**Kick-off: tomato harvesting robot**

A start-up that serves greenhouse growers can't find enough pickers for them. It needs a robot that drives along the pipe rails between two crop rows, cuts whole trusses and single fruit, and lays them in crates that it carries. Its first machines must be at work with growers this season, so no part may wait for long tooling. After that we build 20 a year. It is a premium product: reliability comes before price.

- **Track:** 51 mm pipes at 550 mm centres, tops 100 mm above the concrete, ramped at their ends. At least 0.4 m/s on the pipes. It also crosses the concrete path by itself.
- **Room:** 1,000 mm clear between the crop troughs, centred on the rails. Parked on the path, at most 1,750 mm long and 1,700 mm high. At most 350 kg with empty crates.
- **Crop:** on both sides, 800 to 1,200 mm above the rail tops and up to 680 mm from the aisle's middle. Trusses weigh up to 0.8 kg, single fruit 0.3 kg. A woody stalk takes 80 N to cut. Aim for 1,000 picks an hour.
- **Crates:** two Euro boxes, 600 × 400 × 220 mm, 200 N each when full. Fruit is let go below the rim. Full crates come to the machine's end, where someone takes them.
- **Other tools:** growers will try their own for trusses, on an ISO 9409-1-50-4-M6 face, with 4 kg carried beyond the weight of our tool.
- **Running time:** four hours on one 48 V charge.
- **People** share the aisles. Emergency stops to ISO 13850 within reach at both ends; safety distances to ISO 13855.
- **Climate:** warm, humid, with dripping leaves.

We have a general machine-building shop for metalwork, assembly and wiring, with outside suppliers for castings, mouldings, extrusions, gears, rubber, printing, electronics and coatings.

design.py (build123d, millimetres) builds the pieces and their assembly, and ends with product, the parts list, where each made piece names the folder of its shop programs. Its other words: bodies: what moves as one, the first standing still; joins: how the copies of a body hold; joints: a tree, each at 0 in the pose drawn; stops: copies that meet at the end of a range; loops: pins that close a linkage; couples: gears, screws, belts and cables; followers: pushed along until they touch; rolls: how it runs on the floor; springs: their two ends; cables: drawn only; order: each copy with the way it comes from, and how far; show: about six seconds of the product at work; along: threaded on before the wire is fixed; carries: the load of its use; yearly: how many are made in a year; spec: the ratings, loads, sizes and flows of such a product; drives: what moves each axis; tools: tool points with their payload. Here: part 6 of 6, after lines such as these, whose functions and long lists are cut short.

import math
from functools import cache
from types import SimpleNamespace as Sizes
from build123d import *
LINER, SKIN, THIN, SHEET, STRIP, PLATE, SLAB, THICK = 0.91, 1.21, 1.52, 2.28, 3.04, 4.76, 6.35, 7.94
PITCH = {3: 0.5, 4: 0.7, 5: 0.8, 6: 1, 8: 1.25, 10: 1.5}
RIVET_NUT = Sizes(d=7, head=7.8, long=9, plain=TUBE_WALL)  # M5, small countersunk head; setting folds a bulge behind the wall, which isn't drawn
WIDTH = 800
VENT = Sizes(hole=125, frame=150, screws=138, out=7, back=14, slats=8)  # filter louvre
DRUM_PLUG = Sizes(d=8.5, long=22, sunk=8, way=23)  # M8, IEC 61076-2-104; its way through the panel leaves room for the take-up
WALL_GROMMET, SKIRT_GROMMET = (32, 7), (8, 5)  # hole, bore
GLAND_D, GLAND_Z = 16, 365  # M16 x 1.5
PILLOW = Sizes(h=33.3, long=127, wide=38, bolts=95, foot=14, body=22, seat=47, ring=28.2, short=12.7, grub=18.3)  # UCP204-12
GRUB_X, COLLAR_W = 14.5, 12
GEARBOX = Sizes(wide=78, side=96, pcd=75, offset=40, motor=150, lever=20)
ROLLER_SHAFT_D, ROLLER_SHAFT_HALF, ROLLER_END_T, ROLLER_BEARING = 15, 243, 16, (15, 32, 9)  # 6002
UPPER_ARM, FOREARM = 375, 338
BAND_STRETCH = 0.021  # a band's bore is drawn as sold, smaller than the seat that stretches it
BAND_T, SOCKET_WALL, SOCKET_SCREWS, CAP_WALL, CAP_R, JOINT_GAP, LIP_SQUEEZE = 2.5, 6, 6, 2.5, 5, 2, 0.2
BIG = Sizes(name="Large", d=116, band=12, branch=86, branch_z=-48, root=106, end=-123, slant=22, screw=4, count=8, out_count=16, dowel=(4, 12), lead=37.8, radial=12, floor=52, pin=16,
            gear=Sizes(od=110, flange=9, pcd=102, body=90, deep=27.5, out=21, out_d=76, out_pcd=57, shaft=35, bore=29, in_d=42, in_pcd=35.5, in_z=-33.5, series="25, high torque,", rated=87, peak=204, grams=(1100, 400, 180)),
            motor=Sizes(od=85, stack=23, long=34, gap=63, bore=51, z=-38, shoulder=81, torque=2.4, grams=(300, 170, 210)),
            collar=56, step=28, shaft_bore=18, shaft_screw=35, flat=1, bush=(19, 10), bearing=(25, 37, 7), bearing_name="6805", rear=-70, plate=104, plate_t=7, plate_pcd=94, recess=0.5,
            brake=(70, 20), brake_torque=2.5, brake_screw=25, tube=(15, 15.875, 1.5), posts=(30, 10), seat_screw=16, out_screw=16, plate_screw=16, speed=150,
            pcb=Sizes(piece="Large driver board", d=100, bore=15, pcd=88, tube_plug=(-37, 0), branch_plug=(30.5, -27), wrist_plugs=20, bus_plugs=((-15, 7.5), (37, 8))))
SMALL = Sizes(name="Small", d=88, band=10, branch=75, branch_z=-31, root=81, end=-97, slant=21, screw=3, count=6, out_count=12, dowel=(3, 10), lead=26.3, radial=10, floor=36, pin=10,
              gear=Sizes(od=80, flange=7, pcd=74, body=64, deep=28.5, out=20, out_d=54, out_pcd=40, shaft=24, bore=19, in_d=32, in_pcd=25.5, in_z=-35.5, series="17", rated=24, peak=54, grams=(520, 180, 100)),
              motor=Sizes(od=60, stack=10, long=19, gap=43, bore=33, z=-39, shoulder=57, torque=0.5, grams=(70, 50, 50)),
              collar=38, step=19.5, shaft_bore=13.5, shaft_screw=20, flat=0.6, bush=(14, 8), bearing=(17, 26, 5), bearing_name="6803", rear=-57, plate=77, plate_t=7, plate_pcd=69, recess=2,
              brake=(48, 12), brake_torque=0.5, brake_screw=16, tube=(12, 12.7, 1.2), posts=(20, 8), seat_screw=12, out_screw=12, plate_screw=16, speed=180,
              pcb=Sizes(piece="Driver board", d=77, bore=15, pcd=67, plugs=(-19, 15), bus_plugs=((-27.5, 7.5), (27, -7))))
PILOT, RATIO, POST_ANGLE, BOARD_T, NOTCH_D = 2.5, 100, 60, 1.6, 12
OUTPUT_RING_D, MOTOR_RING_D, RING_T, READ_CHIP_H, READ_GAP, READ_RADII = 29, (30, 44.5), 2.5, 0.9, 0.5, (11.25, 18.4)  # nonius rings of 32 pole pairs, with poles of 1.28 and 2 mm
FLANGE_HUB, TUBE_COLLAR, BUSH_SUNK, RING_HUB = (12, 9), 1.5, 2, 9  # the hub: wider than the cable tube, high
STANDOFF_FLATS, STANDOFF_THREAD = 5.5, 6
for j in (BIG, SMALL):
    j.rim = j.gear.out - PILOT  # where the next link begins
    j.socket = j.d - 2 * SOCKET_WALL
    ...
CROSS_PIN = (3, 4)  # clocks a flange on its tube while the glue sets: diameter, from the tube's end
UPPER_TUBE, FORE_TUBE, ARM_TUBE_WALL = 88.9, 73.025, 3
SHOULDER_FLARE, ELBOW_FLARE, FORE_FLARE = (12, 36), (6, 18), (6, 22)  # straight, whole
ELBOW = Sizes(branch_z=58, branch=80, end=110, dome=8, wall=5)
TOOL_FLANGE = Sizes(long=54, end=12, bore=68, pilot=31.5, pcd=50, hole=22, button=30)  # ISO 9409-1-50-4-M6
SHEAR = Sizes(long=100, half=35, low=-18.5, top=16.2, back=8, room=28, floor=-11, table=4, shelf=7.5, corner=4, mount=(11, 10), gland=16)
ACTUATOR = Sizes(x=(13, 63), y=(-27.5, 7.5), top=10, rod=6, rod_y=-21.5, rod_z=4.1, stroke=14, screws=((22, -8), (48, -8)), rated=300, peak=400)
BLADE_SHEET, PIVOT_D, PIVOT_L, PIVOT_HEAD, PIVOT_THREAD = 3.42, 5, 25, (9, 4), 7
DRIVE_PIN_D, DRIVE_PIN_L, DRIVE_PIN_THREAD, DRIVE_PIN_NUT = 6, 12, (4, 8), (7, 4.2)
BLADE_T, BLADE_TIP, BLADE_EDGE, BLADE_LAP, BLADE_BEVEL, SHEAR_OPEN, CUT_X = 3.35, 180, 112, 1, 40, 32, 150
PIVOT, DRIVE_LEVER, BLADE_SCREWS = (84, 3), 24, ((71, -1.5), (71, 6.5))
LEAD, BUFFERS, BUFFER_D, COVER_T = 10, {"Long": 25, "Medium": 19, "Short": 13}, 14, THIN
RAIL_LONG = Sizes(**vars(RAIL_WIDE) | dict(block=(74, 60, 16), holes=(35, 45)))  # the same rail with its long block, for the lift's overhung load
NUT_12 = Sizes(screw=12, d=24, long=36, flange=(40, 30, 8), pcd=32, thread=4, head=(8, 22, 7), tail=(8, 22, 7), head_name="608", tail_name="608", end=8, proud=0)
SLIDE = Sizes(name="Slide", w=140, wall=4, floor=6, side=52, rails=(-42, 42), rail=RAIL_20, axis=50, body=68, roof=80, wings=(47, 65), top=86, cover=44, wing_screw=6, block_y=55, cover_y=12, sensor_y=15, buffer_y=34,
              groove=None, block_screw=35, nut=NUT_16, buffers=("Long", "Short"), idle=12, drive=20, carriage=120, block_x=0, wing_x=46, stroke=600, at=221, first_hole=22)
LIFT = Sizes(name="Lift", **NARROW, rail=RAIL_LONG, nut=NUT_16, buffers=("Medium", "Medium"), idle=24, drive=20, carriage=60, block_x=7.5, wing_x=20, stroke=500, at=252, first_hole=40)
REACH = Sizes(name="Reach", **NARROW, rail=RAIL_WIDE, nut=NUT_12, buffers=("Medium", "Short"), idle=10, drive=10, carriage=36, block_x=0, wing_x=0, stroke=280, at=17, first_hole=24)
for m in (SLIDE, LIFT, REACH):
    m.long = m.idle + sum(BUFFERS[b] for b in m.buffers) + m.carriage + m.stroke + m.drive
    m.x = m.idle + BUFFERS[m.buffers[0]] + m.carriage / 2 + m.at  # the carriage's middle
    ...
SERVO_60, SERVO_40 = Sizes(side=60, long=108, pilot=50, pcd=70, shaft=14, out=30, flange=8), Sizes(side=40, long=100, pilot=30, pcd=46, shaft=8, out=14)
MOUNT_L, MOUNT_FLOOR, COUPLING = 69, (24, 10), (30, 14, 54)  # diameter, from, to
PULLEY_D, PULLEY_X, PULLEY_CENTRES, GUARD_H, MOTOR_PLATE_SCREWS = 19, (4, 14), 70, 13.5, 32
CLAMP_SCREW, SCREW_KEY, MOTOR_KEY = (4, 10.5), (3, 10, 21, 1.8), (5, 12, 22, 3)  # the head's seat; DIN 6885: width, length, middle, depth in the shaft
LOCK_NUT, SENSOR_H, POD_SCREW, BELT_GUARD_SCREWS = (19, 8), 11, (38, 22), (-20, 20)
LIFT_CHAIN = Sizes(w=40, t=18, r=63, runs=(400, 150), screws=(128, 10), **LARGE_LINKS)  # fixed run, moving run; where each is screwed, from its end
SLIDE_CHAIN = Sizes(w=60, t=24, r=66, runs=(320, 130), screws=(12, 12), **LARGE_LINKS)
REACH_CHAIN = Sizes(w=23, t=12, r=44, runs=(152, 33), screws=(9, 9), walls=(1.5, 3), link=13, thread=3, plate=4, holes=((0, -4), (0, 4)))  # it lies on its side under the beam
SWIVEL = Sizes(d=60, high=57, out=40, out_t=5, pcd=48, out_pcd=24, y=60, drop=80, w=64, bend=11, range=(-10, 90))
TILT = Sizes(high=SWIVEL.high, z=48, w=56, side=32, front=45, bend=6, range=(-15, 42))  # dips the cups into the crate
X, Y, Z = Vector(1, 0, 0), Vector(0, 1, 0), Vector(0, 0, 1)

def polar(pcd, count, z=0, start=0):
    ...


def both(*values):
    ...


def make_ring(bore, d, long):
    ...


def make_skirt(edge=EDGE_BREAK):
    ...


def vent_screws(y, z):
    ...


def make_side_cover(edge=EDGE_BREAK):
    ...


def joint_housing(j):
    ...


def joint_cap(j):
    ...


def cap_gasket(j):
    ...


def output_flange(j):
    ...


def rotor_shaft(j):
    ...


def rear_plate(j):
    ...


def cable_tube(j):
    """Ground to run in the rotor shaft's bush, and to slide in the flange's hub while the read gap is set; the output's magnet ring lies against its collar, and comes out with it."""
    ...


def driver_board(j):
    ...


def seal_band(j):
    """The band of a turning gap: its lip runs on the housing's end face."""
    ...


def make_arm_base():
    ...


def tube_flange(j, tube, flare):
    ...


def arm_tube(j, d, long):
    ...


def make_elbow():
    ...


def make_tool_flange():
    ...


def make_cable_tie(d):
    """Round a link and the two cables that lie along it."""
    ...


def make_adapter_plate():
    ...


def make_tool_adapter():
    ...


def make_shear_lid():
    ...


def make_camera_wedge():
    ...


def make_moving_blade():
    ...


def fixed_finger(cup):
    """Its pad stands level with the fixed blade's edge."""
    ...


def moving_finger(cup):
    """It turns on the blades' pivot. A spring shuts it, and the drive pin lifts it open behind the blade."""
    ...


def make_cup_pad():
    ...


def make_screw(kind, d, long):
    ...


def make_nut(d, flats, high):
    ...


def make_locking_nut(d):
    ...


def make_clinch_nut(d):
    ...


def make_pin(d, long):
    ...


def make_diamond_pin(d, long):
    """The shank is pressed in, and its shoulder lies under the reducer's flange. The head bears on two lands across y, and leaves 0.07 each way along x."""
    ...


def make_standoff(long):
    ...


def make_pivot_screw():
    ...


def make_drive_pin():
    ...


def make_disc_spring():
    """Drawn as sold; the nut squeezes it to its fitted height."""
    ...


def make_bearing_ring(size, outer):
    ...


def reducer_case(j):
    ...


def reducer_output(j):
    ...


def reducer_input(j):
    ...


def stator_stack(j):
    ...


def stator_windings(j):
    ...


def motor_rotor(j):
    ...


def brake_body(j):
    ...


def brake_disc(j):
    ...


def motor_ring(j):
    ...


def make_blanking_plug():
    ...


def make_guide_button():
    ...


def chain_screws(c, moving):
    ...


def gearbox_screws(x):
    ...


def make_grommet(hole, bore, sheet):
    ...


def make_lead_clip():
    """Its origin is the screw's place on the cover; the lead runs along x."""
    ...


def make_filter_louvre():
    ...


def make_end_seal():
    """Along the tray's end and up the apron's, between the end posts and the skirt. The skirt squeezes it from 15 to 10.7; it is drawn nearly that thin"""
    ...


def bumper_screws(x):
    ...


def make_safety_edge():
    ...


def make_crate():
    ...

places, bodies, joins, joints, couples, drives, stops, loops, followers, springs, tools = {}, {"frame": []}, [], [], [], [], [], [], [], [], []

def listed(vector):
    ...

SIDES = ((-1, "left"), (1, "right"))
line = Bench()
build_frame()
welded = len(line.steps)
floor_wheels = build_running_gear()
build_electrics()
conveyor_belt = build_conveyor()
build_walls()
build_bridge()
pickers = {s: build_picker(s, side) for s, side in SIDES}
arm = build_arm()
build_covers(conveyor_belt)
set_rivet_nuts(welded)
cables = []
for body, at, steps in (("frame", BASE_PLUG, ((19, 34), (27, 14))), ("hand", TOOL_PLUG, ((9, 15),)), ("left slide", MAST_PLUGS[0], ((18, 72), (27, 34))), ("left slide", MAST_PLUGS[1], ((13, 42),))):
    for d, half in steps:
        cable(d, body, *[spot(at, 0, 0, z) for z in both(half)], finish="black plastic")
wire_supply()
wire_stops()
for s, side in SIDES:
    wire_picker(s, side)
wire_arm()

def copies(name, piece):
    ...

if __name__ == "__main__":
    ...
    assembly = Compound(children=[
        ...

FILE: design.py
        *copies("Cup pad", make_cup_pad()),  # Cup pad
        *copies("Sunk screw M3x10", make_screw("Sunk", 3, 10)),  # Sunk screw M3x10
        *copies("Moving blade", make_moving_blade()),  # Moving blade
        *copies("Moving cup", moving_finger(True)),  # Moving cup
        *copies("Drive pin", make_drive_pin()),  # Drive pin
        *copies("Drive pin nut", make_nut(DRIVE_PIN_THREAD[0], *DRIVE_PIN_NUT)),  # Drive pin nut
        *copies("Pivot screw", make_pivot_screw()),  # Pivot screw
        *copies("Disc spring", make_disc_spring()),  # Disc spring
        *copies("Locking nut M4", make_locking_nut(4)),  # Locking nut M4
        *copies("Shear lid", make_shear_lid()),  # Shear lid
        *copies("Clinch nut M3", make_clinch_nut(3)),  # Clinch nut M3
        *copies("Camera wedge", make_camera_wedge()),  # Camera wedge
        *copies("Large housing", joint_housing(BIG)),  # Large housing
        *copies("Large stator", stator_stack(BIG)),  # Large stator
        *copies("Large windings", stator_windings(BIG)),  # Large windings
        *copies("Diamond pin 4x12", make_diamond_pin(*BIG.dowel)),  # Diamond pin 4x12
        *copies("Large reducer", reducer_case(BIG)),  # Large reducer
        *copies("Large reducer output", reducer_output(BIG)),  # Large reducer output
        *copies("Large reducer input", reducer_input(BIG)),  # Large reducer input
        *copies("Large rotor shaft", rotor_shaft(BIG)),  # Large rotor shaft
        *copies("Large tube bush", make_ring(BIG.tube[0] + 0.04, BIG.bush[0] + 0.02, BIG.bush[1])),  # Large tube bush
        *copies("Large rotor", motor_rotor(BIG)),  # Large rotor
        *copies("Cap screw M3x35", make_screw("Cap", 3, 35)),  # Cap screw M3x35
        *copies("Cap screw M3x25", make_screw("Cap", 3, 25)),  # Cap screw M3x25
        *copies("Bearing 6805 inner ring", make_bearing_ring(BIG.bearing, False)),  # Bearing 6805 inner ring
        *copies("Bearing 6805 outer ring", make_bearing_ring(BIG.bearing, True)),  # Bearing 6805 outer ring
        *copies("Large rear plate", rear_plate(BIG)),  # Large rear plate
        *copies("Large brake", brake_body(BIG)),  # Large brake
        *copies("Large brake disc", brake_disc(BIG)),  # Large brake disc
        *copies("Cap screw M3x20", make_screw("Cap", 3, 20)),  # Cap screw M3x20
        *copies("Cap screw M3x16", make_screw("Cap", 3, 16)),  # Cap screw M3x16
        *copies("Large motor encoder ring", motor_ring(BIG)),  # Large motor encoder ring
        *copies("Set screw M3x4", make_screw("Set", 3, 4)),  # Set screw M3x4
        *copies("Large output flange", output_flange(BIG)),  # Large output flange
        *copies("Large cable tube", cable_tube(BIG)),  # Large cable tube
        *copies("Large output encoder ring", make_ring(BIG.tube[0] + 0.04, OUTPUT_RING_D, RING_T)),  # Large output encoder ring
        *copies("Standoff M3x30", make_standoff(30)),  # Standoff M3x30
        *copies("Standoff M3x10", make_standoff(10)),  # Standoff M3x10
        *copies("Large driver board", driver_board(BIG)),  # Large driver board
        *copies("Driver board", driver_board(SMALL)),  # Driver board
        *copies("Large gasket", cap_gasket(BIG)),  # Large gasket
        *copies("Large cap", joint_cap(BIG)),  # Large cap
        *copies("Sunk screw M3x8", make_screw("Sunk", 3, 8)),  # Sunk screw M3x8
        *copies("Small housing", joint_housing(SMALL)),  # Small housing
        *copies("Small stator", stator_stack(SMALL)),  # Small stator
        *copies("Small windings", stator_windings(SMALL)),  # Small windings
        *copies("Diamond pin 3x10", make_diamond_pin(*SMALL.dowel)),  # Diamond pin 3x10
        *copies("Small reducer", reducer_case(SMALL)),  # Small reducer
        *copies("Small reducer output", reducer_output(SMALL)),  # Small reducer output
        *copies("Small reducer input", reducer_input(SMALL)),  # Small reducer input
        *copies("Small rotor shaft", rotor_shaft(SMALL)),  # Small rotor shaft
        *copies("Small tube bush", make_ring(SMALL.tube[0] + 0.04, SMALL.bush[0] + 0.02, SMALL.bush[1])),  # Small tube bush
        *copies("Small rotor", motor_rotor(SMALL)),  # Small rotor
        *copies("Bearing 6803 inner ring", make_bearing_ring(SMALL.bearing, False)),  # Bearing 6803 inner ring
        *copies("Bearing 6803 outer ring", make_bearing_ring(SMALL.bearing, True)),  # Bearing 6803 outer ring
        *copies("Cap screw M3x12", make_screw("Cap", 3, 12)),  # Cap screw M3x12
        *copies("Small rear plate", rear_plate(SMALL)),  # Small rear plate
        *copies("Small brake", brake_body(SMALL)),  # Small brake
        *copies("Small brake disc", brake_disc(SMALL)),  # Small brake disc
        *copies("Small motor encoder ring", motor_ring(SMALL)),  # Small motor encoder ring
        *copies("Small output flange", output_flange(SMALL)),  # Small output flange
        *copies("Small cable tube", cable_tube(SMALL)),  # Small cable tube
        *copies("Small output encoder ring", make_ring(SMALL.tube[0] + 0.04, OUTPUT_RING_D, RING_T)),  # Small output encoder ring
        *copies("Standoff M3x20", make_standoff(20)),  # Standoff M3x20
        *copies("Standoff M3x8", make_standoff(8)),  # Standoff M3x8
        *copies("Small gasket", cap_gasket(SMALL)),  # Small gasket
        *copies("Small cap", joint_cap(SMALL)),  # Small cap
        *copies("Dowel 6x20", make_pin(6, 20)),  # Dowel 6x20
        *copies("Arm base", make_arm_base()),  # Arm base

        *copies("Large band", make_ring((BIG.d - 2 * BAND_T) * (1 - BAND_STRETCH), BIG.d, BIG.band)),  # Large band
        *copies("Large seal band", seal_band(BIG)),  # Large seal band
        *copies("Upper arm tube", arm_tube(BIG, UPPER_TUBE, UPPER_ARM - 2 * BIG.branch)),  # Upper arm tube
        *copies("Shoulder flange", tube_flange(BIG, UPPER_TUBE, SHOULDER_FLARE)),  # Shoulder flange
        *copies("Spring pin 3x16", make_ring(1.8, CROSS_PIN[0] + 0.04, BIG.pin)),  # Spring pin 3x16
        *copies("Elbow flange", tube_flange(BIG, UPPER_TUBE, ELBOW_FLARE)),  # Elbow flange
        *copies("Elbow", make_elbow()),  # Elbow
        *copies("Forearm tube", arm_tube(SMALL, FORE_TUBE, FOREARM - ELBOW.branch - SMALL.branch)),  # Forearm tube
        *copies("Forearm flange", tube_flange(SMALL, FORE_TUBE, FORE_FLARE)),  # Forearm flange
        *copies("Spring pin 3x10", make_ring(1.8, CROSS_PIN[0] + 0.04, SMALL.pin)),  # Spring pin 3x10
        *copies("Small band", make_ring((SMALL.d - 2 * BAND_T) * (1 - BAND_STRETCH), SMALL.d, SMALL.band)),  # Small band
        *copies("Cable tie", make_cable_tie(FORE_TUBE)),  # Cable tie
        *copies("Upper arm tie", make_cable_tie(UPPER_TUBE)),  # Upper arm tie
        *copies("Wrist tie", make_cable_tie(SMALL.d)),  # Wrist tie
        *copies("Small seal band", seal_band(SMALL)),  # Small seal band
        *copies("Tool flange", make_tool_flange()),  # Tool flange
        *copies("Guiding button", make_guide_button()),  # Guiding button
        *copies("Dowel 6x16", make_pin(6, 16)),  # Dowel 6x16
        *copies("Tool adapter", make_tool_adapter()),  # Tool adapter
        *copies("Adapter plate", make_adapter_plate()),  # Adapter plate
        *copies("Sunk screw M4x25", make_screw("Sunk", 4, 25)),  # Sunk screw M4x25
        *copies("Fixed finger", fixed_finger(False)),  # Fixed finger
        *copies("Moving finger", moving_finger(False)),  # Moving finger
        *copies("Skirt", make_skirt()),  # Skirt
        *copies("End seal", make_end_seal()),  # End seal
        *copies("Safety edge", make_safety_edge()),  # Safety edge
        *copies("Skirt grommet", make_grommet(*SKIRT_GROMMET, SKIN)),  # Skirt grommet
        *copies("Button screw M5x8", make_screw("Button", 5, 8)),  # Button screw M5x8
        *copies("Side cover", make_side_cover()),  # Side cover
        *copies("Lead clip", make_lead_clip()),  # Lead clip
        *copies("Blanking plug", make_blanking_plug()),  # Blanking plug
        *copies("Gland nut", make_nut(GLAND_D, 22, 5)),  # Gland nut
        *copies("Filter louvre", make_filter_louvre()),  # Filter louvre
        *copies("Grey crate", make_crate()),  # Grey crate
        *copies("Green crate", make_crate()),  # Green crate
    ])

STEEL, SHEET_STEEL, SHAFT_STEEL, ALLOY, SHEET_ALLOY, CASTING = "mild steel S235", "steel DC01", "steel C45", "aluminium 6061-T6", "aluminium 5052-H32", "aluminium A356"
BLACK, GREEN, ORANGE, CHARCOAL, WHITE, SILVER = "#17191a paint", "#2c7a25 paint", "#f58a0c paint", "#25282c paint", "#e9e7e2 paint", "anodised aluminium"
STALK_NEWTONS = 80  # to cut a woody truss stalk of 7 mm
SCREW_STANDARDS = {"Cap": "ISO4762", "Sunk": "ISO10642", "Button": "ISO7380", "Set": "ISO4026", "Hex": "ISO4017"}


def made(name, material, finish):
    return {"folder": name.lower().replace(" ", "_").replace("-", "_"), "material": material, "finish": finish}


def bought(name, material, finish, grams, threads=None, **more):
    return {"bought": name, "material": material, "finish": finish, "grams": grams, **({"threads": threads} if threads else {}), **more}


def tapped(d, deep, mouths, out=Z, pitch=None):
    return [{"male": False, "d": d, "pitch": pitch or PITCH[d], "from": listed(Vector(p)), "to": listed(Vector(p) - out * deep)} for p in mouths]


def male(d, pitch, start, end):
    return {"male": True, "d": d, "pitch": pitch, "from": list(start), "to": list(end)}


def reducer_name(j):
    return f"strain wave reducer, hollow unit {j.gear.series} with crossed roller bearing, {RATIO} to 1, {j.gear.rated} N m, bore {j.gear.bore}"


def motor_name(j):
    return f"frameless torque motor {j.motor.od} x {j.motor.stack}, bore {j.motor.bore}, 48 V, {j.motor.torque} N m"


def brake_name(j):
    return f"spring-applied brake {j.brake_torque} N m, 24 V, bore {j.bearing[0]} with flats, {j.brake[0]} x {j.brake[1]}"


def bush_name(j):
    return f"sintered bronze bush {j.tube[0]} x {j.bush[0]} x {j.bush[1]}"


def ring_thread(j):
    return tapped(3, RING_HUB / 2, [(-(j.bearing[0] + RING_HUB) / 2, 0, j.ring_screw)], -X)


def rail_name(m):
    return f"profile rail and {'long ' * (m.rail is RAIL_LONG)}carriage {m.rail.w} wide, {m.long - m.idle - m.drive} long"


def screw_name(m):
    return f"ball screw and nut {m.nut.screw} x {LEAD}, thread {m.long - m.idle - m.drive} long"


def screw_thread(m, long):
    return [male(m.nut.head[0], 1, (0, 0, m.long + m.nut.proud), (0, 0, m.long + m.nut.proud + long))]


def block_threads(r):
    return tapped(r.thread, r.deep, [(x, y, r.block[2]) for x in both(r.holes[0] / 2) for y in both(r.holes[1] / 2)])


def chain_threads(c, moving):
    return tapped(c.thread, c.plate, chain_screws(c, moving), Z if moving else -Z)


def picking(**moves):
    return {f"{side} {name}": value for _, side in SIDES for name, value in moves.items()}


def arm_pose(*angles):
    return dict(zip(arm.at, angles))


pieces = {
    "Cross tube": made("Cross tube", STEEL, BLACK),
    "Sill": made("Sill", STEEL, BLACK),
    "Runner": made("Runner", STEEL, BLACK),
    "Bolt sleeve": made("Bolt sleeve", STEEL, BLACK),
    "Castor beam": made("Castor beam", STEEL, BLACK),
    "Inner post": made("Inner post", STEEL, BLACK),
    "Outer post": made("Outer post", STEEL, BLACK),
    "Side tray": made("Side tray", SHEET_STEEL, BLACK),
    "Cable duct": made("Cable duct", STEEL, BLACK),
    "Top rail": made("Top rail", STEEL, BLACK),
    "Top plate": made("Top plate", STEEL, BLACK),
    "Bearer": made("Bearer", STEEL, BLACK),
    "Drive axle": made("Drive axle", SHAFT_STEEL, "zinc steel"),
    "Rail wheel": made("Rail wheel", "acetal (POM)", "white plastic"),
    "Torque plate": made("Torque plate", STEEL, BLACK),
    "Idle axle": made("Idle axle", SHAFT_STEEL, "zinc steel"),
    "Battery tray": made("Battery tray", STEEL, BLACK),
    "Panel": made("Panel", SHEET_ALLOY, SILVER),
    "Deck": made("Deck", SHEET_ALLOY, BLACK),
    "Belt bed": made("Belt bed", SHEET_ALLOY, SILVER),
    "Conveyor beam": made("Conveyor beam", ALLOY, SILVER),
    "Roller shaft": made("Roller shaft", SHAFT_STEEL, "zinc steel"),
    "Roller end": made("Roller end", ALLOY, SILVER),
    "Roller tube": made("Roller tube", ALLOY, SILVER),
    "Take-up block": made("Take-up block", ALLOY, SILVER),
    "Roller bracket": made("Roller bracket", ALLOY, SILVER),
    "Left wall": made("Left wall", SHEET_STEEL, BLACK),
    "Right wall": made("Right wall", SHEET_STEEL, BLACK),
    "Bridge plate": made("Bridge plate", STEEL, BLACK),
    "Bridge pad": made("Bridge pad", STEEL, BLACK),
    "Column": made("Column", STEEL, BLACK),
    "Collar": made("Collar", STEEL, BLACK),
    "Sleeve": made("Sleeve", STEEL, BLACK),
    "Head plate": made("Head plate", STEEL, BLACK),
    "Bridge gusset": made("Bridge gusset", STEEL, BLACK),
    "Head gusset": made("Head gusset", STEEL, BLACK),
    "Slide channel": made("Slide channel", "aluminium 6063-T6", SILVER),
    "Slide carriage": made("Slide carriage", ALLOY, SILVER),
    "Slide idle block": made("Slide idle block", ALLOY, SILVER),
    "Slide drive block": made("Slide drive block", ALLOY, SILVER),
    "Motor mount": made("Motor mount", ALLOY, SILVER),
    "Pod": made("Pod", "PA12", "#55585a plastic"),
    "Slide shim": made("Slide shim", "stainless steel 304", "stainless steel"),
    "Slide cover": made("Slide cover", SHEET_ALLOY, SILVER),
    "Chain shelf": made("Chain shelf", SHEET_ALLOY, BLACK),
    "Lift channel": made("Lift channel", "aluminium 6063-T6", SILVER),
    "Lift carriage": made("Lift carriage", ALLOY, SILVER),
    "Lift idle block": made("Lift idle block", ALLOY, SILVER),
    "Lift drive block": made("Lift drive block", ALLOY, SILVER),
    "Lift cover": made("Lift cover", SHEET_ALLOY, SILVER),
    "Table": made("Table", ALLOY, SILVER),
    "Chain bracket": made("Chain bracket", SHEET_ALLOY, SILVER),
    "Chain guard": made("Chain guard", "stainless steel 304", "brushed stainless steel"),
    "Carriage plate": made("Carriage plate", SHEET_ALLOY, SILVER),
    "Reach channel": made("Reach channel", "aluminium 6063-T6", SILVER),
    "Reach carriage": made("Reach carriage", ALLOY, SILVER),
    "Reach idle block": made("Reach idle block", ALLOY, SILVER),
    "Reach drive block": made("Reach drive block", ALLOY, SILVER),
    "Motor plate": made("Motor plate", SHEET_ALLOY, SILVER),
    "Belt guard": made("Belt guard", "PA12", "light grey plastic"),
    "Reach cover": made("Reach cover", SHEET_ALLOY, SILVER),
    "Swivel bracket": made("Swivel bracket", "structural steel S355", "zinc steel"),
    "Tilt bracket": made("Tilt bracket", STEEL, "zinc steel"),
    "Arm bracket": made("Arm bracket", STEEL, "zinc steel"),
    "Picking arm": made("Picking arm", ALLOY, SILVER),
    "Shear body": made("Shear body", ALLOY, WHITE),
    "Fixed blade": made("Fixed blade", "stainless steel 420", "stainless steel"),
    "Fixed cup": made("Fixed cup", "PA12", "#b9bcae plastic"),
    "Finger pad": made("Finger pad", "rubber EPDM", "black rubber"),
    "Moving blade": made("Moving blade", "stainless steel 420", "stainless steel"),
    "Moving cup": made("Moving cup", "PA12", "#b9bcae plastic"),
    "Jaw spring": made("Jaw spring", "spring steel", "zinc steel"),
    "Shear lid": made("Shear lid", SHEET_ALLOY, WHITE),
    "Camera wedge": made("Camera wedge", "PA12", "light grey plastic"),
    "Large housing": made("Large housing", CASTING, ORANGE),
    "Large rotor shaft": made("Large rotor shaft", SHAFT_STEEL, "blackened steel"),
    "Large rear plate": made("Large rear plate", ALLOY, "aluminium"),
    "Large output flange": made("Large output flange", ALLOY, "aluminium"),
    "Large cable tube": made("Large cable tube", "stainless steel 304", "stainless steel"),
    "Large driver board": made("Large driver board", "FR4", "green"),
    "Driver board": made("Driver board", "FR4", "green"),
    "Large gasket": made("Large gasket", "foam", "black foam"),
    "Large cap": made("Large cap", "PA12", "#26272b plastic"),
    "Small housing": made("Small housing", CASTING, ORANGE),
    "Small rotor shaft": made("Small rotor shaft", SHAFT_STEEL, "blackened steel"),
    "Small rear plate": made("Small rear plate", ALLOY, "aluminium"),
    "Small output flange": made("Small output flange", ALLOY, "aluminium"),
    "Small cable tube": made("Small cable tube", "stainless steel 304", "stainless steel"),
    "Small gasket": made("Small gasket", "foam", "black foam"),
    "Small cap": made("Small cap", "PA12", "#26272b plastic"),
    "Arm base": made("Arm base", ALLOY, SILVER),
    "Upper arm tube": made("Upper arm tube", ALLOY, CHARCOAL),
    "Shoulder flange": made("Shoulder flange", ALLOY, CHARCOAL),
    "Elbow flange": made("Elbow flange", ALLOY, CHARCOAL),
    "Elbow": made("Elbow", CASTING, ORANGE),
    "Forearm tube": made("Forearm tube", ALLOY, CHARCOAL),
    "Forearm flange": made("Forearm flange", ALLOY, CHARCOAL),
    "Tool flange": made("Tool flange", ALLOY, SILVER),
    "Tool adapter": made("Tool adapter", ALLOY, WHITE),
    "Fixed finger": made("Fixed finger", "PA12", "#b9bcae plastic"),
    "Moving finger": made("Moving finger", "PA12", "#b9bcae plastic"),
    "Skirt": made("Skirt", SHEET_STEEL, GREEN),
    "Side cover": made("Side cover", SHEET_STEEL, BLACK),
    "Cup pad": made("Cup pad", "rubber EPDM", "black rubber"),
    "Adapter plate": made("Adapter plate", ALLOY, SILVER),
    "Chain guide": made("Chain guide", SHEET_ALLOY, SILVER),
    "Left apron": made("Left apron", SHEET_STEEL, BLACK),
    "Right apron": made("Right apron", SHEET_STEEL, BLACK),
    "Long key": bought("parallel key DIN 6885 A 6 x 6 x 100", "steel C45", "steel", 28),
    "Floor wheel": bought("drive wheel 200 x 40, polyurethane on aluminium, keyed bore 19.05", "polyurethane on aluminium", "dark grey rubber", 1500),
    "Driven rail wheel": bought("flanged pipe-rail drive wheel 110, polyurethane on aluminium, keyed bore 19.05", "polyurethane on aluminium", "dark grey rubber", 1500),
    "Pillow block": bought("pillow block UCP204-12, shaft 19.05, 33.3 high, bolts 95 apart", "cast iron", "green paint", 590),
    "Pillow block ring": bought("pillow block UCP204-12, shaft 19.05, 33.3 high, bolts 95 apart", "bearing steel", "bright steel", 75, tapped(5, 4.5, [(GRUB_X, 0, -PILLOW.ring / 2)], -Z)),
    "Short key": bought("parallel key DIN 6885 A 6 x 6 x 56", "steel C45", "steel", 15),
    "Wheel gearmotor": bought("worm gear motor 040, 25 to 1, hollow shaft 19.05, brushless 48 V 400 W with encoder and brake with hand release", "aluminium and steel", "grey paint", 3700, [t for s in (-1, 1) for t in tapped(6, 12, gearbox_screws(s * GEARBOX.wide / 2), X * s)]),
    "Wheel gearmotor output": bought("worm gear motor 040, 25 to 1, hollow shaft 19.05, brushless 48 V 400 W with encoder and brake with hand release", "steel and bronze", "steel", 700),
    "Locking nut M10": {"bought": "ISO7040 M10"},
    "Shaft collar": bought("shaft collar 19.05 x 32 x 12", "steel", "zinc steel", 48, tapped(5, 6.4, [(16, 0, COLLAR_W / 2)], X)),
    "Castor plate": bought("compact swivel castor, top plate 80 x 60, 70 high, 50 x 32 polyurethane, 150 kg", "zinc steel", "zinc steel", 180),
    "Castor fork": bought("compact swivel castor, top plate 80 x 60, 70 high, 50 x 32 polyurethane, 150 kg", "zinc steel", "zinc steel", 180),
    "Castor wheel": bought("compact swivel castor, top plate 80 x 60, 70 high, 50 x 32 polyurethane, 150 kg", "rubber", "grey", 110),
    "Clinch nut M5": {"bought": "CLINCH M5"},
    "Battery": bought("lithium iron phosphate battery 48 V 63 Ah, 80 A, with protection circuit and thermistor", "steel case", "dark blue paint", 30000),
    "Clinch nut M4": {"bought": "CLINCH M4"},
    "Washer M5": {"bought": "ISO7089 M5"},
    "Arm controller": bought("six-axis arm controller 48 V 12 A, 25 A peak, with 24 V logic supply, safe stop inputs, safe space and speed limits, and fused outputs for tools and a 24 V motor", "aluminium and plastics", "grey paint", 3200),
    "Computer": bought("fanless vision computer 12 V 60 W", "aluminium and plastics", "black anodised aluminium", 1500),
    "Converter 24 V": bought("DC converter 48 V to 24 V 10 A", "aluminium and plastics", "aluminium", 700),
    "Converter 12 V": bought("DC converter 48 V to 12 V 10 A", "aluminium and plastics", "aluminium", 450),
    "Safety relay": bought("configurable dual-channel safety relay 24 V, 20 safe inputs, 6 safe outputs with delay", "aluminium and plastics", "yellow plastic", 280),
    "Precharge relay": bought("two-pole precharge relay 60 V 6 A, guided contacts, coil 24 V, with a fused resistor of 22 ohm 50 W", "aluminium and plastics", "black plastic", 110),
    "Contactor": bought("two-pole DC contactor 48 V 100 A, coil 24 V", "aluminium and plastics", "black plastic", 450),
    "Fuse box": bought("fuse box 58 V with main fuse 80 A, branch fuses 3 x 30 A, 15 A and 2 x 10 A, and return bar", "aluminium and plastics", "black plastic", 420),
    "Servo drive": bought("servo drive 48 V 15 A, 45 A peak, CANopen, with 24 V logic supply, safe torque off and brake output", "aluminium and plastics", "dark grey paint", 550),
    "Deck grommet": bought("multiple cable entry grommet IP65 for a 40 mm hole, eight cables", "rubber EPDM", "black rubber", 12),
    "Cable gland": bought("cable gland M16 x 1.5, grips 4 to 10", "pa6", "black plastic", 8, [male(GLAND_D, 1.5, (0, 0, 0), (0, 0, -8))]),
    "Rivet nut": bought("blind rivet nut M5, small countersunk head, for a 7 mm hole", "steel", "zinc steel", 1.4, tapped(5, RIVET_NUT.long - RIVET_NUT.plain, [(0, 0, -RIVET_NUT.plain)])),
    "Beam spacer": bought("spacer 5.5 x 16 x 12, aluminium", "aluminium", "aluminium", 6),
    "Bearing 6002 inner ring": {"bought": "BEARING 6002"},
    "Bearing 6002 outer ring": {"bought": "BEARING 6002"},
    "Idler shim": bought("shim ring DIN 988 15 x 21 x 1.2", "steel", "steel", 1.6),
    "Drum motor stator": bought("drum motor 60 x 424, crowned, shaft with 11 mm flats and an M8 socket in its end, 24 V 50 W, planetary gear, 0.15 m/s", "steel and copper", "steel", 2300, tapped(8, DRUM_PLUG.sunk + 2, [(0, 0, ROLLER_SHAFT_HALF)], pitch=1)),
    "Drum motor shell": bought("drum motor 60 x 424, crowned, shaft with 11 mm flats and an M8 socket in its end, 24 V 50 W, planetary gear, 0.15 m/s", "stainless steel", "stainless steel", 1300),
    "Conveyor belt": bought("endless conveyor belt 414 x 2, 2960 long", "PVC on polyester fabric", "#0f4a2c rubber", 2830),
    "Stop button": bought("emergency stop mushroom button, one-piece body for a 22 mm hole, two break contacts", "pa6", "red plastic", 60, [male(22, 1.5, (0, 0, 0), (0, 0, -14))]),
    "Fixing ring": bought("panel nut M22 x 1.5", "pa6", "grey plastic", 4, tapped(22, 6, [(0, 0, 6)], pitch=1.5)),
    "Isolator": bought("rotary battery isolator switch 48 V 100 A, 22 mm mounting", "pa6", "red plastic", 60, [male(22, 1.5, (0, 0, 0), (0, 0, -14))]),
    "Charging socket": bought("charging socket 22 mm, 58 V 25 A, with sealing cap and two break contacts that its plug opens", "pa6", "black plastic", 60, [male(22, 1.5, (0, 0, 0), (0, 0, -14))]),
    "Depth camera": bought("stereo depth camera, USB 5 V 2 W", "aluminium", "silver paint", 60),
    "Start button": bought("push button 22 mm, 1 NO, 24 V", "pa6", "green plastic", 60, [male(22, 1.5, (0, 0, 0), (0, 0, -14))]),
    "Mode switch": bought("key switch 22 mm, two positions, two contacts, 24 V", "pa6", "black plastic", 70, [male(22, 1.5, (0, 0, 0), (0, 0, -14))]),
    "Brake release": bought("locking pull knob for a 22 mm hole, with two Bowden cables and two positive break contacts", "pa6 and steel", "black plastic", 320, [male(22, 1.5, (0, 0, 0), (0, 0, -14))]),
    "Laser scanner": bought("planar laser scanner 12 V 3 W", "plastics", "black plastic", 150),
    "Safety scanner": bought("safety laser scanner 24 V 4 W, 3 m protective field, two safe outputs, with its bracket", "aluminium and plastics", "black plastic", 750),
    "Wall grommet": bought("membrane grommet for a 32 mm hole in 1.2 sheet", "rubber EPDM", "black rubber", 2),
    "Seam tape": bought("sealing tape 4.5 x 4, closed-cell foam, self-adhesive, 3290 long", "foam", "black foam", 9),
    "End seal": bought("sealing strip 15 x 15, closed-cell foam, self-adhesive, 250 long", "foam", "black foam", 8),
    "Drum plug": bought("motor plug M8 x 1, IP67, 30 V 4 A, moulded on its cable", "brass and polyurethane", "black plastic", 6, [male(8, 1, (0, 0, 0), (0, 0, -DRUM_PLUG.sunk))]),
    "Limit sensor": bought("inductive limit sensor 24 V, side sensing, 3 mm range", "pbt", "blue plastic", 4),
    "Slide rail": bought(rail_name(SLIDE), "bearing steel", "ground steel", 1500),
    "Slide rail block": bought(rail_name(SLIDE), "bearing steel", "ground steel", 240, block_threads(SLIDE.rail)),
    "Slide ball screw": bought(screw_name(SLIDE), "bearing steel", "bright steel", 1150, screw_thread(SLIDE, LOCK_NUT[1] + 2)),
    "Slide ball nut": bought(screw_name(SLIDE), "bearing steel", "grey steel", 190),
    "Bearing 6000 inner ring": {"bought": "BEARING 6000"},
    "Bearing 6000 outer ring": {"bought": "BEARING 6000"},
    "Long buffer": bought("polyurethane buffer 14 x 25, 90 Shore A, self-adhesive", "polyurethane rubber", "black rubber", 4.5),
    "Bearing 3001 inner ring": bought("double row angular contact ball bearing 3001, 12 x 28 x 12", "bearing steel", "bright steel", 10),
    "Bearing 3001 outer ring": bought("double row angular contact ball bearing 3001, 12 x 28 x 12", "bearing steel", "bright steel", 22),
    "Short buffer": bought("polyurethane buffer 14 x 13, 90 Shore A, self-adhesive", "polyurethane rubber", "black rubber", 2.3),
    "Medium buffer": bought("polyurethane buffer 14 x 19, 90 Shore A, self-adhesive", "polyurethane rubber", "black rubber", 3.4),
    "Lock nut": bought("bearing lock nut M12 x 1", "steel", "blackened steel", 12, tapped(12, LOCK_NUT[1], [(0, 0, LOCK_NUT[1])], pitch=1)),
    "Dowel 4x16": {"bought": "ISO2338 4x16"},
    "Screw key": bought("parallel key DIN 6885 A 3 x 3 x 10", "steel C45", "steel", 0.7),
    "Thin lock nut": bought("bearing lock nut M8 x 1, 4 thick", "steel", "blackened steel", 3, tapped(NUT_12.end, PULLEY_X[0], [(0, 0, PULLEY_X[0])], pitch=1)),
    "Coupling": bought("bellows coupling 30 x 40, 10 N m, keyed clamp hubs, bores 10 and 14", "aluminium", "aluminium", 55, tapped(4, 7.5, [(-0.5, CLAMP_SCREW[1], z) for z in (COUPLING[1] + 6, COUPLING[2] - 6)], X)),
    "Servo": bought("servo motor 60 flange, 48 V 400 W, 1.27 N m, 3000 rpm, with brake and absolute encoder", "aluminium and steel", "black paint", 1250),
    "Servo shaft": bought("servo motor 60 flange, 48 V 400 W, 1.27 N m, 3000 rpm, with brake and absolute encoder", "steel", "steel", 66),
    "Locking nut M6": {"bought": "ISO7040 M6"},
    "Bonded seal": bought("bonded seal M6, 6.7 x 11 x 1, nitrile, 400 bar", "steel", "zinc steel", 0.4),
    "Lift rail": bought(rail_name(LIFT), "bearing steel", "ground steel", 1650),
    "Lift rail block": bought(rail_name(LIFT), "bearing steel", "ground steel", 215, block_threads(LIFT.rail)),
    "Lift ball screw": bought(screw_name(LIFT), "bearing steel", "bright steel", 950, screw_thread(LIFT, LOCK_NUT[1] + 2)),
    "Lift ball nut": bought(screw_name(LIFT), "bearing steel", "grey steel", 190),
    "Slide chain fixed run": bought("cable chain 52 x 18, radius 54, steel end brackets tapped M4", "pa6", "black plastic", 150, chain_threads(SLIDE_CHAIN, False)),
    "Slide chain moving run": bought("cable chain 52 x 18, radius 54, steel end brackets tapped M4", "pa6", "black plastic", 150, chain_threads(SLIDE_CHAIN, True)),
    "Lift chain fixed run": bought("cable chain 32 x 12, radius 54, steel end brackets tapped M4", "pa6", "black plastic", 130, chain_threads(LIFT_CHAIN, False)),
    "Lift chain moving run": bought("cable chain 32 x 12, radius 54, steel end brackets tapped M4", "pa6", "black plastic", 130, chain_threads(LIFT_CHAIN, True)),
    "Reach chain fixed run": bought("cable chain 17 x 9, radius 38, steel end brackets tapped M3", "pa6", "black plastic", 25, chain_threads(REACH_CHAIN, False)),
    "Reach chain moving run": bought("cable chain 17 x 9, radius 38, steel end brackets tapped M3", "pa6", "black plastic", 25, chain_threads(REACH_CHAIN, True)),
    "Reach rail": bought(rail_name(REACH), "bearing steel", "ground steel", 960),
    "Reach rail block": bought(rail_name(REACH), "bearing steel", "ground steel", 130, block_threads(REACH.rail)),
    "Reach ball screw": bought(screw_name(REACH), "bearing steel", "bright steel", 300, screw_thread(REACH, PULLEY_X[0] + 1)),
    "Reach ball nut": bought(screw_name(REACH), "bearing steel", "grey steel", 110),
    "Bearing 608 inner ring": {"bought": "BEARING 608"},
    "Bearing 608 outer ring": {"bought": "BEARING 608"},
    "Small servo": bought("servo motor 40 flange, 48 V 100 W, 0.32 N m, 3000 rpm, shaft 8 x 14, with brake and absolute encoder", "aluminium and steel", "black paint", 520, tapped(4, 8, polar(SERVO_40.pcd, 4, 0, 45), -Z)),
    "Small servo shaft": bought("servo motor 40 flange, 48 V 100 W, 0.32 N m, 3000 rpm, shaft 8 x 14, with brake and absolute encoder", "steel", "steel", 17),
    "Pulley": bought("timing pulley GT2, 30 teeth, bore 8", "aluminium", "aluminium", 7, tapped(3, 5.5, [(PULLEY_D / 2, 0, sum(PULLEY_X) / 2)], X)),
    "Toothed belt": bought("timing belt GT2, 6 wide, 200 long", "rubber CR", "black rubber", 2),
    "Swivel actuator": bought("servo actuator 60 x 62, 48 V 9 N m, planetary gear, with brake, driver and encoder", "aluminium and steel", "black anodised aluminium", 430, tapped(4, 9, polar(SWIVEL.pcd, 4, 0, 45), -Z)),
    "Swivel actuator output": bought("servo actuator 60 x 62, 48 V 9 N m, planetary gear, with brake, driver and encoder", "steel", "steel", 90, tapped(4, 9, polar(SWIVEL.out_pcd, 4, SWIVEL.high + SWIVEL.out_t, 45))),
    "Tilt actuator": bought("servo actuator 60 x 62, 48 V 9 N m, planetary gear, with brake, driver and encoder", "aluminium and steel", "black anodised aluminium", 430, tapped(4, 9, polar(SWIVEL.pcd, 4, 0, 45), -Z)),
    "Tilt actuator output": bought("servo actuator 60 x 62, 48 V 9 N m, planetary gear, with brake, driver and encoder", "steel", "steel", 90, tapped(4, 9, polar(SWIVEL.out_pcd, 4, TILT.high + SWIVEL.out_t, 45))),
    "Tool gland": bought("cable gland M8", "brass", "nickel", 6, [male(8, 1.25, (0, 0, 0), (0, 0, -6))]),
    "Linear servo": bought("linear servo actuator 24 V, 300 N, stroke 14, self-locking, with driver and slotted rod eye", "aluminium", "black anodised aluminium", 95, tapped(3, 6, [(*p, SHEAR.floor) for p in ACTUATOR.screws], -Z)),
    "Linear servo rod": bought("linear servo actuator 24 V, 300 N, stroke 14, self-locking, with driver and slotted rod eye", "stainless steel", "stainless steel", 11),
    "Tapping screw": {"bought": "TAPPING 2.9x9.5"},
    "Drive pin": bought("headless shoulder screw 6 x 12, M4 x 8, hexagon socket, stainless", "stainless steel", "stainless steel", 3.2, [male(4, 0.7, (0, 0, 0), (0, 0, -DRIVE_PIN_THREAD[1]))]),
    "Drive pin nut": bought("all-metal locking nut DIN 980 M4, stainless", "stainless steel", "stainless steel", 1, tapped(4, DRIVE_PIN_NUT[1], [(0, 0, DRIVE_PIN_NUT[1])])),
    "Pivot screw": bought("precision shoulder screw 5 x 25, M4, stainless", "stainless steel", "stainless steel", 6.5, [male(4, 0.7, (0, 0, -PIVOT_L), (0, 0, -PIVOT_L - PIVOT_THREAD))]),
    "Jaw sleeve": bought("spacer sleeve 5 x 8 x 15, stainless", "stainless steel", "stainless steel", 3.6),
    "Disc spring": bought("disc spring DIN 2093 A, 8 x 4.2 x 0.4, 210 N, stainless", "stainless spring steel", "stainless steel", 0.11, flexible=True),
    "Locking nut M4": {"bought": "ISO10511 M4"},
    "Clinch nut M3": {"bought": "CLINCH M3"},
    "Large stator": bought(motor_name(BIG), "laminated silicon steel", "steel", BIG.motor.grams[0]),
    "Large windings": bought(motor_name(BIG), "copper, potted", "copper", BIG.motor.grams[1]),
    "Diamond pin 4x12": bought("stepped diamond locating pin, head 3.98 x 6, shank 5 p6 x 6, hardened and ground", "tool steel", "ground steel", 1.3),
    "Large reducer": bought(reducer_name(BIG), "alloy steel", "grey steel", BIG.gear.grams[0]),
    "Large reducer output": bought(reducer_name(BIG), "bearing steel", "bright steel", BIG.gear.grams[1], tapped(BIG.screw, 2.5 * BIG.screw, polar(BIG.gear.out_pcd, BIG.out_count, BIG.gear.out))),
    "Large reducer input": bought(reducer_name(BIG), "alloy steel", "bright steel", BIG.gear.grams[2], tapped(3, -BIG.gear.deep - 0.4 - BIG.gear.in_z, polar(BIG.gear.in_pcd, 4, BIG.gear.in_z), -Z)),
    "Large rotor": bought(motor_name(BIG), "steel ring with neodymium magnets", "nickel", BIG.motor.grams[2]),
    "Large tube bush": bought(bush_name(BIG), "sintered bronze", "bronze", 7.3),
    "Bearing 6805 inner ring": {"bought": "BEARING 6805"},
    "Bearing 6805 outer ring": {"bought": "BEARING 6805"},
    "Large brake": bought(brake_name(BIG), "steel", "zinc steel", 360),
    "Large brake disc": bought(brake_name(BIG), "steel", "dark grey steel", 45),
    "Large motor encoder ring": bought(f"nonius magnet ring 44.5, 32 pole pairs of 2 mm poles, axial, on a hub of bore {BIG.bearing[0]}", "steel and ferrite", "dark grey steel", 30, ring_thread(BIG)),
    "Large output encoder ring": bought(f"nonius magnet ring 29, 32 pole pairs of 1.28 mm poles, axial, bore {BIG.tube[0]}", "steel and ferrite", "dark grey steel", 5),
    "Standoff M3x30": bought("male-female hexagon standoff M3 x 30 + 6, 5.5 across flats, brass", "brass", "brass", 6.7, [male(3, 0.5, (0, 0, -0.75), (0, 0, -STANDOFF_THREAD))] + tapped(3, STANDOFF_THREAD, [(0, 0, 30)])),
    "Standoff M3x10": bought("male-female hexagon standoff M3 x 10 + 6, 5.5 across flats, brass", "brass", "brass", 2.2, [male(3, 0.5, (0, 0, -0.75), (0, 0, -STANDOFF_THREAD))] + tapped(3, STANDOFF_THREAD, [(0, 0, 10)])),
    "Small stator": bought(motor_name(SMALL), "laminated silicon steel", "steel", SMALL.motor.grams[0]),
    "Small windings": bought(motor_name(SMALL), "copper, potted", "copper", SMALL.motor.grams[1]),
    "Diamond pin 3x10": bought("stepped diamond locating pin, head 2.98 x 5, shank 4 p6 x 5, hardened and ground", "tool steel", "ground steel", 0.7),
    "Small reducer": bought(reducer_name(SMALL), "alloy steel", "grey steel", SMALL.gear.grams[0]),
    "Small reducer output": bought(reducer_name(SMALL), "bearing steel", "bright steel", SMALL.gear.grams[1], tapped(SMALL.screw, 2.5 * SMALL.screw, polar(SMALL.gear.out_pcd, SMALL.out_count, SMALL.gear.out))),
    "Small reducer input": bought(reducer_name(SMALL), "alloy steel", "bright steel", SMALL.gear.grams[2], tapped(3, -SMALL.gear.deep - 0.4 - SMALL.gear.in_z, polar(SMALL.gear.in_pcd, 4, SMALL.gear.in_z), -Z)),
    "Small rotor": bought(motor_name(SMALL), "steel ring with neodymium magnets", "nickel", SMALL.motor.grams[2]),
    "Small tube bush": bought(bush_name(SMALL), "sintered bronze", "bronze", 2.2),
    "Bearing 6803 inner ring": {"bought": "BEARING 6803"},
    "Bearing 6803 outer ring": {"bought": "BEARING 6803"},
    "Small brake": bought(brake_name(SMALL), "steel", "zinc steel", 105),
    "Small brake disc": bought(brake_name(SMALL), "steel", "dark grey steel", 20),
    "Small motor encoder ring": bought(f"nonius magnet ring 44.5, 32 pole pairs of 2 mm poles, axial, on a hub of bore {SMALL.bearing[0]}", "steel and ferrite", "dark grey steel", 22, ring_thread(SMALL)),
    "Small output encoder ring": bought(f"nonius magnet ring 29, 32 pole pairs of 1.28 mm poles, axial, bore {SMALL.tube[0]}", "steel and ferrite", "dark grey steel", 6),
    "Standoff M3x20": bought("male-female hexagon standoff M3 x 20 + 6, 5.5 across flats, brass", "brass", "brass", 4.5, [male(3, 0.5, (0, 0, -0.75), (0, 0, -STANDOFF_THREAD))] + tapped(3, STANDOFF_THREAD, [(0, 0, 20)])),
    "Standoff M3x8": bought("male-female hexagon standoff M3 x 8 + 6, 5.5 across flats, brass", "brass", "brass", 1.8, [male(3, 0.5, (0, 0, -0.75), (0, 0, -STANDOFF_THREAD))] + tapped(3, STANDOFF_THREAD, [(0, 0, 8)])),
    "Dowel 6x20": {"bought": "ISO2338 6x20"},
    "Large band": bought("flat sealing band, bore 109, 12 wide", "rubber NBR", "black rubber", 6),
    "Spring pin 3x16": bought("slotted spring pin ISO 8752 3 x 16, stainless", "stainless spring steel", "stainless steel", 0.6),
    "Large seal band": bought("V-ring face seal, low section, bore 109, body 12 wide", "rubber NBR", "black rubber", 7),
    "Small band": bought("flat sealing band, bore 81, 10 wide", "rubber NBR", "black rubber", 4),
    "Cable tie": bought("cable tie 300 x 4.8, weather-proof", "pa6", "black plastic", 2),
    "Upper arm tie": bought("cable tie 370 x 4.8, weather-proof", "pa6", "black plastic", 2.4),
    "Wrist tie": bought("cable tie 370 x 4.8, weather-proof", "pa6", "black plastic", 2.4),
    "Spring pin 3x10": bought("slotted spring pin ISO 8752 3 x 10, stainless", "stainless spring steel", "stainless steel", 0.4),
    "Small seal band": bought("V-ring face seal, low section, bore 81, body 10 wide", "rubber NBR", "black rubber", 4.5),
    "Guiding button": bought("three-position enabling button M12 x 0.75, 24 V", "stainless steel", "dark grey steel", 8, [male(12, 0.75, (0, 0, 0), (0, 0, -12))]),
    "Dowel 6x16": {"bought": "ISO2338 6x16"},
    "Safety edge": bought("safety contact edge 25 x 46 on its aluminium carrier, formed to a U", "rubber EPDM on aluminium", "black rubber", 1900, [t for s in (-1, 1) for t in tapped(5, 10, bumper_screws(s * WIDTH / 2), -X * s)]),
    "Skirt grommet": bought("rubber grommet 8 x 5 for 1.2 sheet", "rubber EPDM", "black rubber", 0.4),
    "Lead clip": bought("rubber-lined cable clip for an 8 mm cable, 13 wide, for M5, stainless", "stainless steel and rubber", "stainless steel", 5),
    "Blanking plug": bought("blanking plug M16 x 1.5", "pa6", "black plastic", 2.5, [male(GLAND_D, 1.5, (0, 0, 0), (0, 0, -8))]),
    "Filter louvre": bought("filter louvre 150 x 150, IP54, for a 125 x 125 cut-out", "abs", "black plastic", 170, tapped(4, VENT.out - 1, vent_screws(0, 0), -Z)),
    "Gland nut": bought("gland lock nut M16 x 1.5", "pa6", "black plastic", 1.2, tapped(GLAND_D, 5, [(0, 0, 5)], pitch=1.5)),
    "Grey crate": bought("Euro crate 600 x 400 x 220, grey", "PP", "#4a4b4d plastic", 2000, prop=True),
    "Green crate": bought("Euro crate 600 x 400 x 220, green", "PP", "#1f6b3c plastic", 2000, prop=True),
    **{name: {"bought": f"{SCREW_STANDARDS[name.split()[0]]} {name.split()[-1]}"} for name in places if name.split()[0] in SCREW_STANDARDS and " screw M" in name},
}

product = {
    "name": "Tomato harvesting robot",
    "yearly": 20,
    "pieces": pieces,
    "bodies": bodies,
    "joins": joins,  # dowels are m6 in H7 holes, drawn at their nominal size; screws without a locking nut take thread-locker, for which there is no join
    "joints": joints,  # the arm's ranges are each joint's own; the controller keeps the links clear of body, masts and each other
    "stops": stops,
    "loops": loops,
    "followers": followers,
    "springs": springs,
    "couples": couples,
    # With arm and tool stretched level, J2 bears 88 N m empty, 96 with a large truss and 128 with 4 kg. Its motor gives 168 through the reducer, and its brake holds 250.
    # The reducer's 87 N m is its rating for long life at full speed; it may carry 140 on average and 204 at the peak.
    "drives": drives,
    "tools": tools,
    "rolls": {"along": [0, 1, 0], "wheels": floor_wheels},  # between the rows it rides on the four rail wheels, on pipes that aren't drawn
    "carries": [{"on": [f"{name} crate-1"], "newtons": 200} for name in ("Grey", "Green")],  # full of fruit
    "cables": cables,
    "order": line.steps,
    "show": [
        {"move": {"roll": 300, "shears": ACTUATOR.stroke, **picking(shears=ACTUATOR.stroke)}, "seconds": 1},  # along the row to the next ripe truss
        {"move": {**arm_pose(-20, 105, 20, -85, 20, 0), **picking(slide=200, lift=200, reach=240, swivel=85)}, "seconds": 1.2},
        {"move": {"shears": 0, **picking(shears=0)}, "seconds": 0.8},  # grips, then cuts
        {"move": {**arm_pose(-20, 75, -10, -85, 0, 20), **picking(reach=20, swivel=0)}, "seconds": 0.7},
        {"move": {**arm_pose(-95, 110, 0, -90, -35, 45), **picking(slide=120, lift=-100, tilt=20)}, "seconds": 0.8},  # over the crates
        {"move": {**arm_pose(-96, 162, -4, -107, -35, 44), **picking(lift=-240, tilt=40)}, "seconds": 0.7},  # sets the fruit down in them
        {"move": {"shears": ACTUATOR.stroke, **picking(shears=ACTUATOR.stroke)}, "seconds": 0.8},
        {"move": {**arm_pose(-95, 90, 0, -90, -35, 0), **picking(lift=0, tilt=0)}, "seconds": 0.7},
        {"move": {**arm_pose(0, 0, 0, 0, 0, 0), "shears": 0, "conveyor": 180, **picking(slide=0, reach=0, shears=0)}, "seconds": 1},
    ],
    "spec": {"grams": 270000, "volts": 48, "run_hours": 4, "mates": [["Tool flange-1", f"PCD {TOOL_FLANGE.pcd}"]],
             # A stalk asks 220 N of the servo as the shears shut; the jaw's spring asks 150 N, but only as they open.
             "work": [{"drive": "shears", "by": "motor", "out": "shears blade", "travel": SHEAR_OPEN, "newtons": STALK_NEWTONS * (CUT_X - PIVOT[0]), "rated": ACTUATOR.rated}]},
}
